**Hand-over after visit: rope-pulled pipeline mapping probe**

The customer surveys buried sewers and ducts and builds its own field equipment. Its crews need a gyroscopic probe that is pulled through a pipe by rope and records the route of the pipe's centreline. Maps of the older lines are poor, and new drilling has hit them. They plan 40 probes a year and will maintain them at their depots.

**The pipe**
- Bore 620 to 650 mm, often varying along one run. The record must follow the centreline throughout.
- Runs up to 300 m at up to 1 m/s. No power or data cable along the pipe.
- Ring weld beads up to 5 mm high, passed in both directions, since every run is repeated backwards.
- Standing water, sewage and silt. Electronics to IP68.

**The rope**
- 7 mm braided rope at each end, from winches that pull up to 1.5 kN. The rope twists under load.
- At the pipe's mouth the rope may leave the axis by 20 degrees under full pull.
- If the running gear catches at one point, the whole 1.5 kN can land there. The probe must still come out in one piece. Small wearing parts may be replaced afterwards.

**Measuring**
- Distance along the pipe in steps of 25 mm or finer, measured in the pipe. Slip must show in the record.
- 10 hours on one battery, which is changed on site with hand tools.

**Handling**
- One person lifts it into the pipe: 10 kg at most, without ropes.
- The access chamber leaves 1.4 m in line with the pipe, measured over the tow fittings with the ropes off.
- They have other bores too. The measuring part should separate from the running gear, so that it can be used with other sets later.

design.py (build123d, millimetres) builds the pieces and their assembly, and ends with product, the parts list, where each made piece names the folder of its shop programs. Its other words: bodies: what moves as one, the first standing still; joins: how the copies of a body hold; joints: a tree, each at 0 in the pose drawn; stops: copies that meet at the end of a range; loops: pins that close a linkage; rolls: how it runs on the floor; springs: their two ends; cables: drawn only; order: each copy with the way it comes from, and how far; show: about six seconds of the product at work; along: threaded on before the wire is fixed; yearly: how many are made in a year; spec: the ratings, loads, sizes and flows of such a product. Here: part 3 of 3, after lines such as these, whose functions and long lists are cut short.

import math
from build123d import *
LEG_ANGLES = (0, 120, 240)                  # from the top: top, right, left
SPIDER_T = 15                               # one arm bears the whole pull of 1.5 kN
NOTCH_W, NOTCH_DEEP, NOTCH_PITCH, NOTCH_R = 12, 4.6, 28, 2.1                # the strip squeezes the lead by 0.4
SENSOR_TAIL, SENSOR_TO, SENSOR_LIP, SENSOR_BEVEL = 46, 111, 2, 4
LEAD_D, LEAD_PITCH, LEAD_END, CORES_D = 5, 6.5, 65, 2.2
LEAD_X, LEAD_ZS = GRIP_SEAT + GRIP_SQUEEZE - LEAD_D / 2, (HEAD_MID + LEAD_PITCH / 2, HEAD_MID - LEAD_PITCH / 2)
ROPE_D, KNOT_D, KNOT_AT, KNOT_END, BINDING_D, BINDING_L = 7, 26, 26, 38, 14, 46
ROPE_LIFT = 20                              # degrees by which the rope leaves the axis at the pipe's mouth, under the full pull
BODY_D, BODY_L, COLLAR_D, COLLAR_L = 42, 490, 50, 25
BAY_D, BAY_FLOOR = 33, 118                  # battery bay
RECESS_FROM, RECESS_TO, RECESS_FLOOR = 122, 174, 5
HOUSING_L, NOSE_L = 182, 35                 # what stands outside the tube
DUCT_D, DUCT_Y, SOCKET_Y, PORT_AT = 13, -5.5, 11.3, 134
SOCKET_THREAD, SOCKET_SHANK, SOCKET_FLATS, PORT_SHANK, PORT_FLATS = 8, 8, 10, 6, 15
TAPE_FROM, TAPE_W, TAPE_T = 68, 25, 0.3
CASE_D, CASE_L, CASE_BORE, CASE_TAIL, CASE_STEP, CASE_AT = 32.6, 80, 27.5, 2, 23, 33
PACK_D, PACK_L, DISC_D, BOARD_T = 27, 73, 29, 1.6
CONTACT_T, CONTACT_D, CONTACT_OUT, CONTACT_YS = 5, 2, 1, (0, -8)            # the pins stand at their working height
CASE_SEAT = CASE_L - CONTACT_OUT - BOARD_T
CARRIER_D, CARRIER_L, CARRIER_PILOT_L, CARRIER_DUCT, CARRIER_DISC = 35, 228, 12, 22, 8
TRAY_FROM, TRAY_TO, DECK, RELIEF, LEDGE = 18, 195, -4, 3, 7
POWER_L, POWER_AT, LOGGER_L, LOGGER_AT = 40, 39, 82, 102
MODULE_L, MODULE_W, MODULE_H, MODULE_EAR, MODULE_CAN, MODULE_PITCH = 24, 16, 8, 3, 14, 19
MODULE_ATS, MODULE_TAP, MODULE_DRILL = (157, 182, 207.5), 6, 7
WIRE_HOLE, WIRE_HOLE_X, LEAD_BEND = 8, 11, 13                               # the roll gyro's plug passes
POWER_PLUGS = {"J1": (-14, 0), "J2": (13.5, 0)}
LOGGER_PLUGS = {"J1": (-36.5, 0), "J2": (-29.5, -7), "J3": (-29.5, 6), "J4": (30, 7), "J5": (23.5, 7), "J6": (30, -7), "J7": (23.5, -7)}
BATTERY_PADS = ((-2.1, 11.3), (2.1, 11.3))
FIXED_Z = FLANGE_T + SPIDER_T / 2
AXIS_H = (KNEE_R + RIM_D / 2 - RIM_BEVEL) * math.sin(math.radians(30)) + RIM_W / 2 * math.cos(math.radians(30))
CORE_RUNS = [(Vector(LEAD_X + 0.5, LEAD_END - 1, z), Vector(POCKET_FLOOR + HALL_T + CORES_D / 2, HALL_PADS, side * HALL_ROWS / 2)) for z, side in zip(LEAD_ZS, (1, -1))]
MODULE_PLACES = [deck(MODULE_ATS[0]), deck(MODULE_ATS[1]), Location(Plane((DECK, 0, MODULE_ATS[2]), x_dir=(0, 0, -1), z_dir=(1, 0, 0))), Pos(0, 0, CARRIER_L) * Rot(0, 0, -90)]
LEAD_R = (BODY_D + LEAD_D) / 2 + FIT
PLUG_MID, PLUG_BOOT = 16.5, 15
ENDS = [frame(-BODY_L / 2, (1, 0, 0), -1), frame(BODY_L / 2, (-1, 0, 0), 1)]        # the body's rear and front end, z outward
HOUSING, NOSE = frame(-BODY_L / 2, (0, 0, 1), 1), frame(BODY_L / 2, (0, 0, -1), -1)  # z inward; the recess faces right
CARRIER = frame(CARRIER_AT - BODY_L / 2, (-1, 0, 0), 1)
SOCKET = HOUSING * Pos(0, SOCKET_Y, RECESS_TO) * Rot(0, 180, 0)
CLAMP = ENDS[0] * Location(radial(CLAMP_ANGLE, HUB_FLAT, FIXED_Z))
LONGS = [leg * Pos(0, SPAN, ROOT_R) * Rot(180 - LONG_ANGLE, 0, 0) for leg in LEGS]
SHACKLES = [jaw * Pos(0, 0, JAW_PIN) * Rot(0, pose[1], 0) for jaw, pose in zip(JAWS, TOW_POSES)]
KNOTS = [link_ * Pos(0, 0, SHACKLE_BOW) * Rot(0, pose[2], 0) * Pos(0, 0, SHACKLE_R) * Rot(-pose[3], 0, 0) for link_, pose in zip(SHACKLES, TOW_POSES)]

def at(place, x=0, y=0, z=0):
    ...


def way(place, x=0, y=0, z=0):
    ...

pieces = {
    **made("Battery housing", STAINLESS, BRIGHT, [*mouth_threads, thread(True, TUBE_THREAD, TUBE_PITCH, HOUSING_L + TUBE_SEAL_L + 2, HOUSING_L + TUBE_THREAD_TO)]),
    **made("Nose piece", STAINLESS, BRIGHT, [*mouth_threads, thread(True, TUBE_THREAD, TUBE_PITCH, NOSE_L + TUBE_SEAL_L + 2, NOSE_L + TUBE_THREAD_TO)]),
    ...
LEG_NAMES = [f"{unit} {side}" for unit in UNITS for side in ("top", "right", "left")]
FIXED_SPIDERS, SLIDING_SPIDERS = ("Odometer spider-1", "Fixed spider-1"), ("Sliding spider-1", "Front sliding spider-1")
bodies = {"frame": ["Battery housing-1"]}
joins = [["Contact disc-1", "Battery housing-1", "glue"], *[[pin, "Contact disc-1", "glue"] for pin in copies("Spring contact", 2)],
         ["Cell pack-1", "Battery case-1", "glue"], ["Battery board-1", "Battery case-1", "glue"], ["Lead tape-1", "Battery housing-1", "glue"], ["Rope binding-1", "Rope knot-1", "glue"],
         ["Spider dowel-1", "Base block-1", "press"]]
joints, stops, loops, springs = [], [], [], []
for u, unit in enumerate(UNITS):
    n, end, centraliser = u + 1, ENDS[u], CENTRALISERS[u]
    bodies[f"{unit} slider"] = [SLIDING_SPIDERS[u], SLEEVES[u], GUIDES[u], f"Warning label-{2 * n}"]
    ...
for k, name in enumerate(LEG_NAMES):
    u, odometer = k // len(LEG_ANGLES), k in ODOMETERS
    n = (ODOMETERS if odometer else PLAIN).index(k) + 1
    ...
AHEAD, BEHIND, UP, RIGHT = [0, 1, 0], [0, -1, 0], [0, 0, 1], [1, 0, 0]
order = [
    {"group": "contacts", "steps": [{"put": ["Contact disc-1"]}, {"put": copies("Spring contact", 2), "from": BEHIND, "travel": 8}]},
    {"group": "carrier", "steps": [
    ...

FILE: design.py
def cable(d, finish, *runs):
    """runs: (body, place, points); a point is (x, y, z), or has its direction after it."""
    stations = [(body, Vector(at(place, *p[:3])), way(place, *p[3:]) if p[3:] else None) for body, place, points in runs for p in points]
    through = []
    for k, (body, point, direction) in enumerate(stations):
        before, after = stations[max(k - 1, 0)][1], stations[min(k + 1, len(stations) - 1)][1]
        mean = sum((step.normalized() for step in (point - before, after - point) if step.length), Vector())
        through.append([body, list(point), direction or [round(v, 4) for v in mean.normalized()]])
    return {"d": d, "finish": finish, "through": through}


def pigtail(n):
    """Straight out of the potting and its clamp."""
    return [(LEAD_X, y, LEAD_ZS[n], 0, -1, 0) for y in (LEAD_END, SENSOR_TAIL - 2)]


def backward(points):
    return [(*p[:3], *(-v for v in p[3:])) for p in reversed(points)]


def plug(board_at, spot, side, rise=4):
    """Level over a board, then down into one of its upright plugs; side: the way from which the lead comes."""
    x, z, top = spot[1], board_at + spot[0], DECK + BOARD_T
    return [(x, top + rise + 6.5, z + side * 6.5, 0, 0, -side), (x, top + rise, z, 0, -1, 0), (x, top, z, 0, -1, 0)]


def module_lead(k):
    """Out of a module's side, and round toward the boards."""
    turn = 1 if k == 2 else -1
    bend = (0, LEAD_BEND, 0, 0, 0, -1) if k == 3 else (5 * turn, LEAD_BEND, 5, turn, 0, 0)
    return "frame", CARRIER * MODULE_PLACES[k], [(0, MODULE_W / 2, 5, 0, 1, 0), bend]


# Supply: cell pack 7.4 V 2 Ah -> battery board (fuse) -> two spring contacts -> power board J1: 150 mA, 13 hours.
# Power board J2 -> logger J1: 5 V, 0.5 A at most, with the switch's hold and start lines and the battery's voltage. The logger makes 3.3 V, 60 mA.
# Gyros (5 V, 30 mA each) and accelerometer (5 mA): logger J4 to J7, SPI at 3.3 V, one six-core lead each. A 32.768 kHz crystal on the logger times their sampling.
# Hall boards (two switches in quadrature, 6 mA a board): top leg -> yellow lead -> left leg -> yellow lead -> M8 plug and socket -> logger J2. One core a wheel carries both switches, as four levels.
# Their supply is 5 V through 100 ohms on the logger: 3.8 V at work, and 50 mA into a short outside, which leaves the logger running.
# Control port (5 V, start, data, and the hand control's two lamps and beeper): logger J3. There is no motor, brake or stop circuit on board.
YELLOW, WIRE, POLES = "#e3c222 rubber", "grey rubber", ("red rubber", "black rubber")
HUB = Pos(0, -BODY_L / 2 - FIXED_Z, AXIS_H)     # the odometer spider's centre
LEFT_LINK, TOP_LINK = ("rear left long link", LONGS[2]), ("rear top long link", LONGS[0])
cables = [
    cable(LEAD_D, YELLOW, (*LEFT_LINK, [*pigtail(1), (20, 15, -21)]),
          ("frame", HUB, [(-172, 8, -69), (-155, 0, -57), (-120, -14, -50), (-80, -25, -42), (-52, -24, -22)]),
          ("frame", CLAMP, [(SPIDER_T / 2, -NOTCH_PITCH / 2 - 2, -NOTCH_DEEP / 2, -1, 0.3, 0), (-SPIDER_T / 2, -NOTCH_PITCH / 2 + 2, -NOTCH_DEEP / 2, -1, 0.3, 0)]),
          ("frame", HUB, [(-16, 34, 33), (22, 46, 44), (52, 60, 33), (69, 70, 1), (54, 74, -35), (22, 76, -44)]),
          ("frame", HOUSING, [(-LEAD_R, 0, TAPE_FROM, 0, 0, 1), (-LEAD_R, 0, TAPE_FROM + TAPE_W, 0, 0, 1), (-42, SOCKET_Y, RECESS_TO - PLUG_MID - 18, 0, 0, 1)]),
          ("frame", SOCKET, [(24, 0, PLUG_MID, -1, 0, 0), (PLUG_BOOT, 0, PLUG_MID, -1, 0, 0)])),
    cable(LEAD_D, YELLOW, (*TOP_LINK, [*pigtail(0), (2, 27, -13), (-32, 8, -4)]),
          ("frame", HUB * Rot(0, LEG_ANGLES[1], 0), [(-112, -26, -106), (-86, -34, -72), (-61, -36, -39), (-25, -36, -23), (20, -36, -33), (60, -36, -75), (90, -32, -99), (120, -20, -114)]),
          (*LEFT_LINK, backward([*pigtail(0), (16, 22, -13), (28, 11, -4)]))),
    *[cable(CORES_D, WIRE, (*link_, [tuple(end) for end in run])) for link_, leads in ((TOP_LINK, 1), (LEFT_LINK, 2)) for run in CORE_RUNS[:leads]],
    *[cable(1, colour, ("frame", HOUSING, [(x, -y, CASE_AT + CASE_TAIL + PACK_L, 0, 0, 1), (x, -y, CASE_AT + CASE_SEAT, 0, 0, 1)])) for colour, (x, y) in zip(POLES, BATTERY_PADS)],
    *[cable(1.2, colour, ("frame", HOUSING, [(0, y, BAY_FLOOR - 0.5, 0, 0, 1), (0, y, BAY_FLOOR + 2, 0, 0, 1), (x, DUCT_Y - 4, PORT_AT, 0, 0, 1), (x, DUCT_Y - 4, HOUSING_L, 0, 0, 1)]),
            ("frame", CARRIER, [(-x / 2, 5, 4, 0, 0, 1), *plug(POWER_AT, (POWER_PLUGS["J1"][0], -x / 2), -1)])) for colour, y, x in zip(POLES, CONTACT_YS, (2, -2))],
    cable(2, WIRE, ("frame", CARRIER, [*backward(plug(POWER_AT, POWER_PLUGS["J2"], 1)), *plug(LOGGER_AT, LOGGER_PLUGS["J1"], -1)[1:]])),
    cable(2, WIRE, ("frame", HOUSING, [(0, SOCKET_Y, HOUSING_L, 0, 0, 1)]), ("frame", CARRIER, [(-7, 4, 2, 0, 0, 1), (-7, 5, TRAY_FROM, 0, 0, 1), *plug(LOGGER_AT, LOGGER_PLUGS["J2"], -1)])),
    cable(2, WIRE, ("frame", HOUSING, [(0, RECESS_FLOOR - PORT_SHANK, PORT_AT, 0, -1, 0), (0, DUCT_Y - 2, PORT_AT + 6.5, 0, 0, 1), (0, DUCT_Y, HOUSING_L, 0, 0, 1)]),
          ("frame", CARRIER, [(6, 2, 2, 0, 0, 1), (6, 5, TRAY_FROM, 0, 0, 1), *plug(LOGGER_AT, LOGGER_PLUGS["J3"], -1)])),
    cable(1.6, WIRE, module_lead(0), ("frame", CARRIER, plug(LOGGER_AT, LOGGER_PLUGS["J4"], 1, 2))),
    cable(1.6, WIRE, module_lead(1), ("frame", CARRIER, [(12.5, 6, MODULE_ATS[0], 0, 0, -1), *plug(LOGGER_AT, LOGGER_PLUGS["J5"], 1, 5)])),
    cable(1.6, WIRE, module_lead(2), ("frame", CARRIER, [(-5, 9, MODULE_ATS[0], 0, 0, -1), *plug(LOGGER_AT, LOGGER_PLUGS["J6"], 1, 2)])),
    cable(1.6, WIRE, module_lead(3), ("frame", CARRIER, [(LEAD_BEND, 0, CARRIER_L - CARRIER_DISC, 0, 0, -1), (8, 11, MODULE_ATS[1], 0, 0, -1), *plug(LOGGER_AT, LOGGER_PLUGS["J7"], 1, 5)])),
    # each rope runs on to a winch
    cable(ROPE_D, "#e8562c fabric", ("rear shackle", KNOTS[0], [(0, 0, KNOT_END, 0, 0, 1), (0, 0, KNOT_END + BINDING_L, 0, 0, 1), (0, -3, 110), (0, -27, 280)])),
    cable(ROPE_D, "#e8562c fabric", ("front shackle", KNOTS[1], [(0, 0, KNOT_END, 0, 0, 1), (0, 0, 150)])),
]

product = {
    "name": "Gyroscopic pipeline mapping probe",
    "yearly": 40,
    "pieces": pieces,
    "bodies": bodies,
    "joins": joins,
    "joints": joints,
    "stops": stops,
    "loops": loops,
    "springs": springs,
    "cables": cables,
    "order": order,
    "rolls": {"along": AHEAD, "wheels": [[f"{LEG_NAMES[k]} wheel", bodies[f"{LEG_NAMES[k]} wheel"][0]] for k in (1, 2, 4, 5)]},
    "show": [{"move": {"front slider": 54}, "seconds": 1}, {"move": {"rear slider": 54}, "seconds": 1}, {"move": {"front slider": 0, "rear slider": 0}, "seconds": 1},
             {"move": {"roll": 400, "rear top wheel": 400, "front top wheel": 400, "front swivel": 360}, "seconds": 3}],
    "spec": {"grams": 7500, "volts": 7.4, "watts": 1.1, "run_hours": 10, "ip": 68,
             # the full pull on either rope, straight and lifted, and snagged on one arm of the front unit
             "loads": [{"on": f"Clevis pin-{u + 1}", "newtons": 1500, "way": way(ENDS[u] * Rot(-lift, 0, 0), z=1), "at": at(SHACKLES[u])} for u in (0, 1) for lift in (0, ROPE_LIFT)]
             + [{"on": FIXED_SPIDERS[1], "newtons": 1500, "way": BEHIND, "at": at(LONGS[3])}]},
}
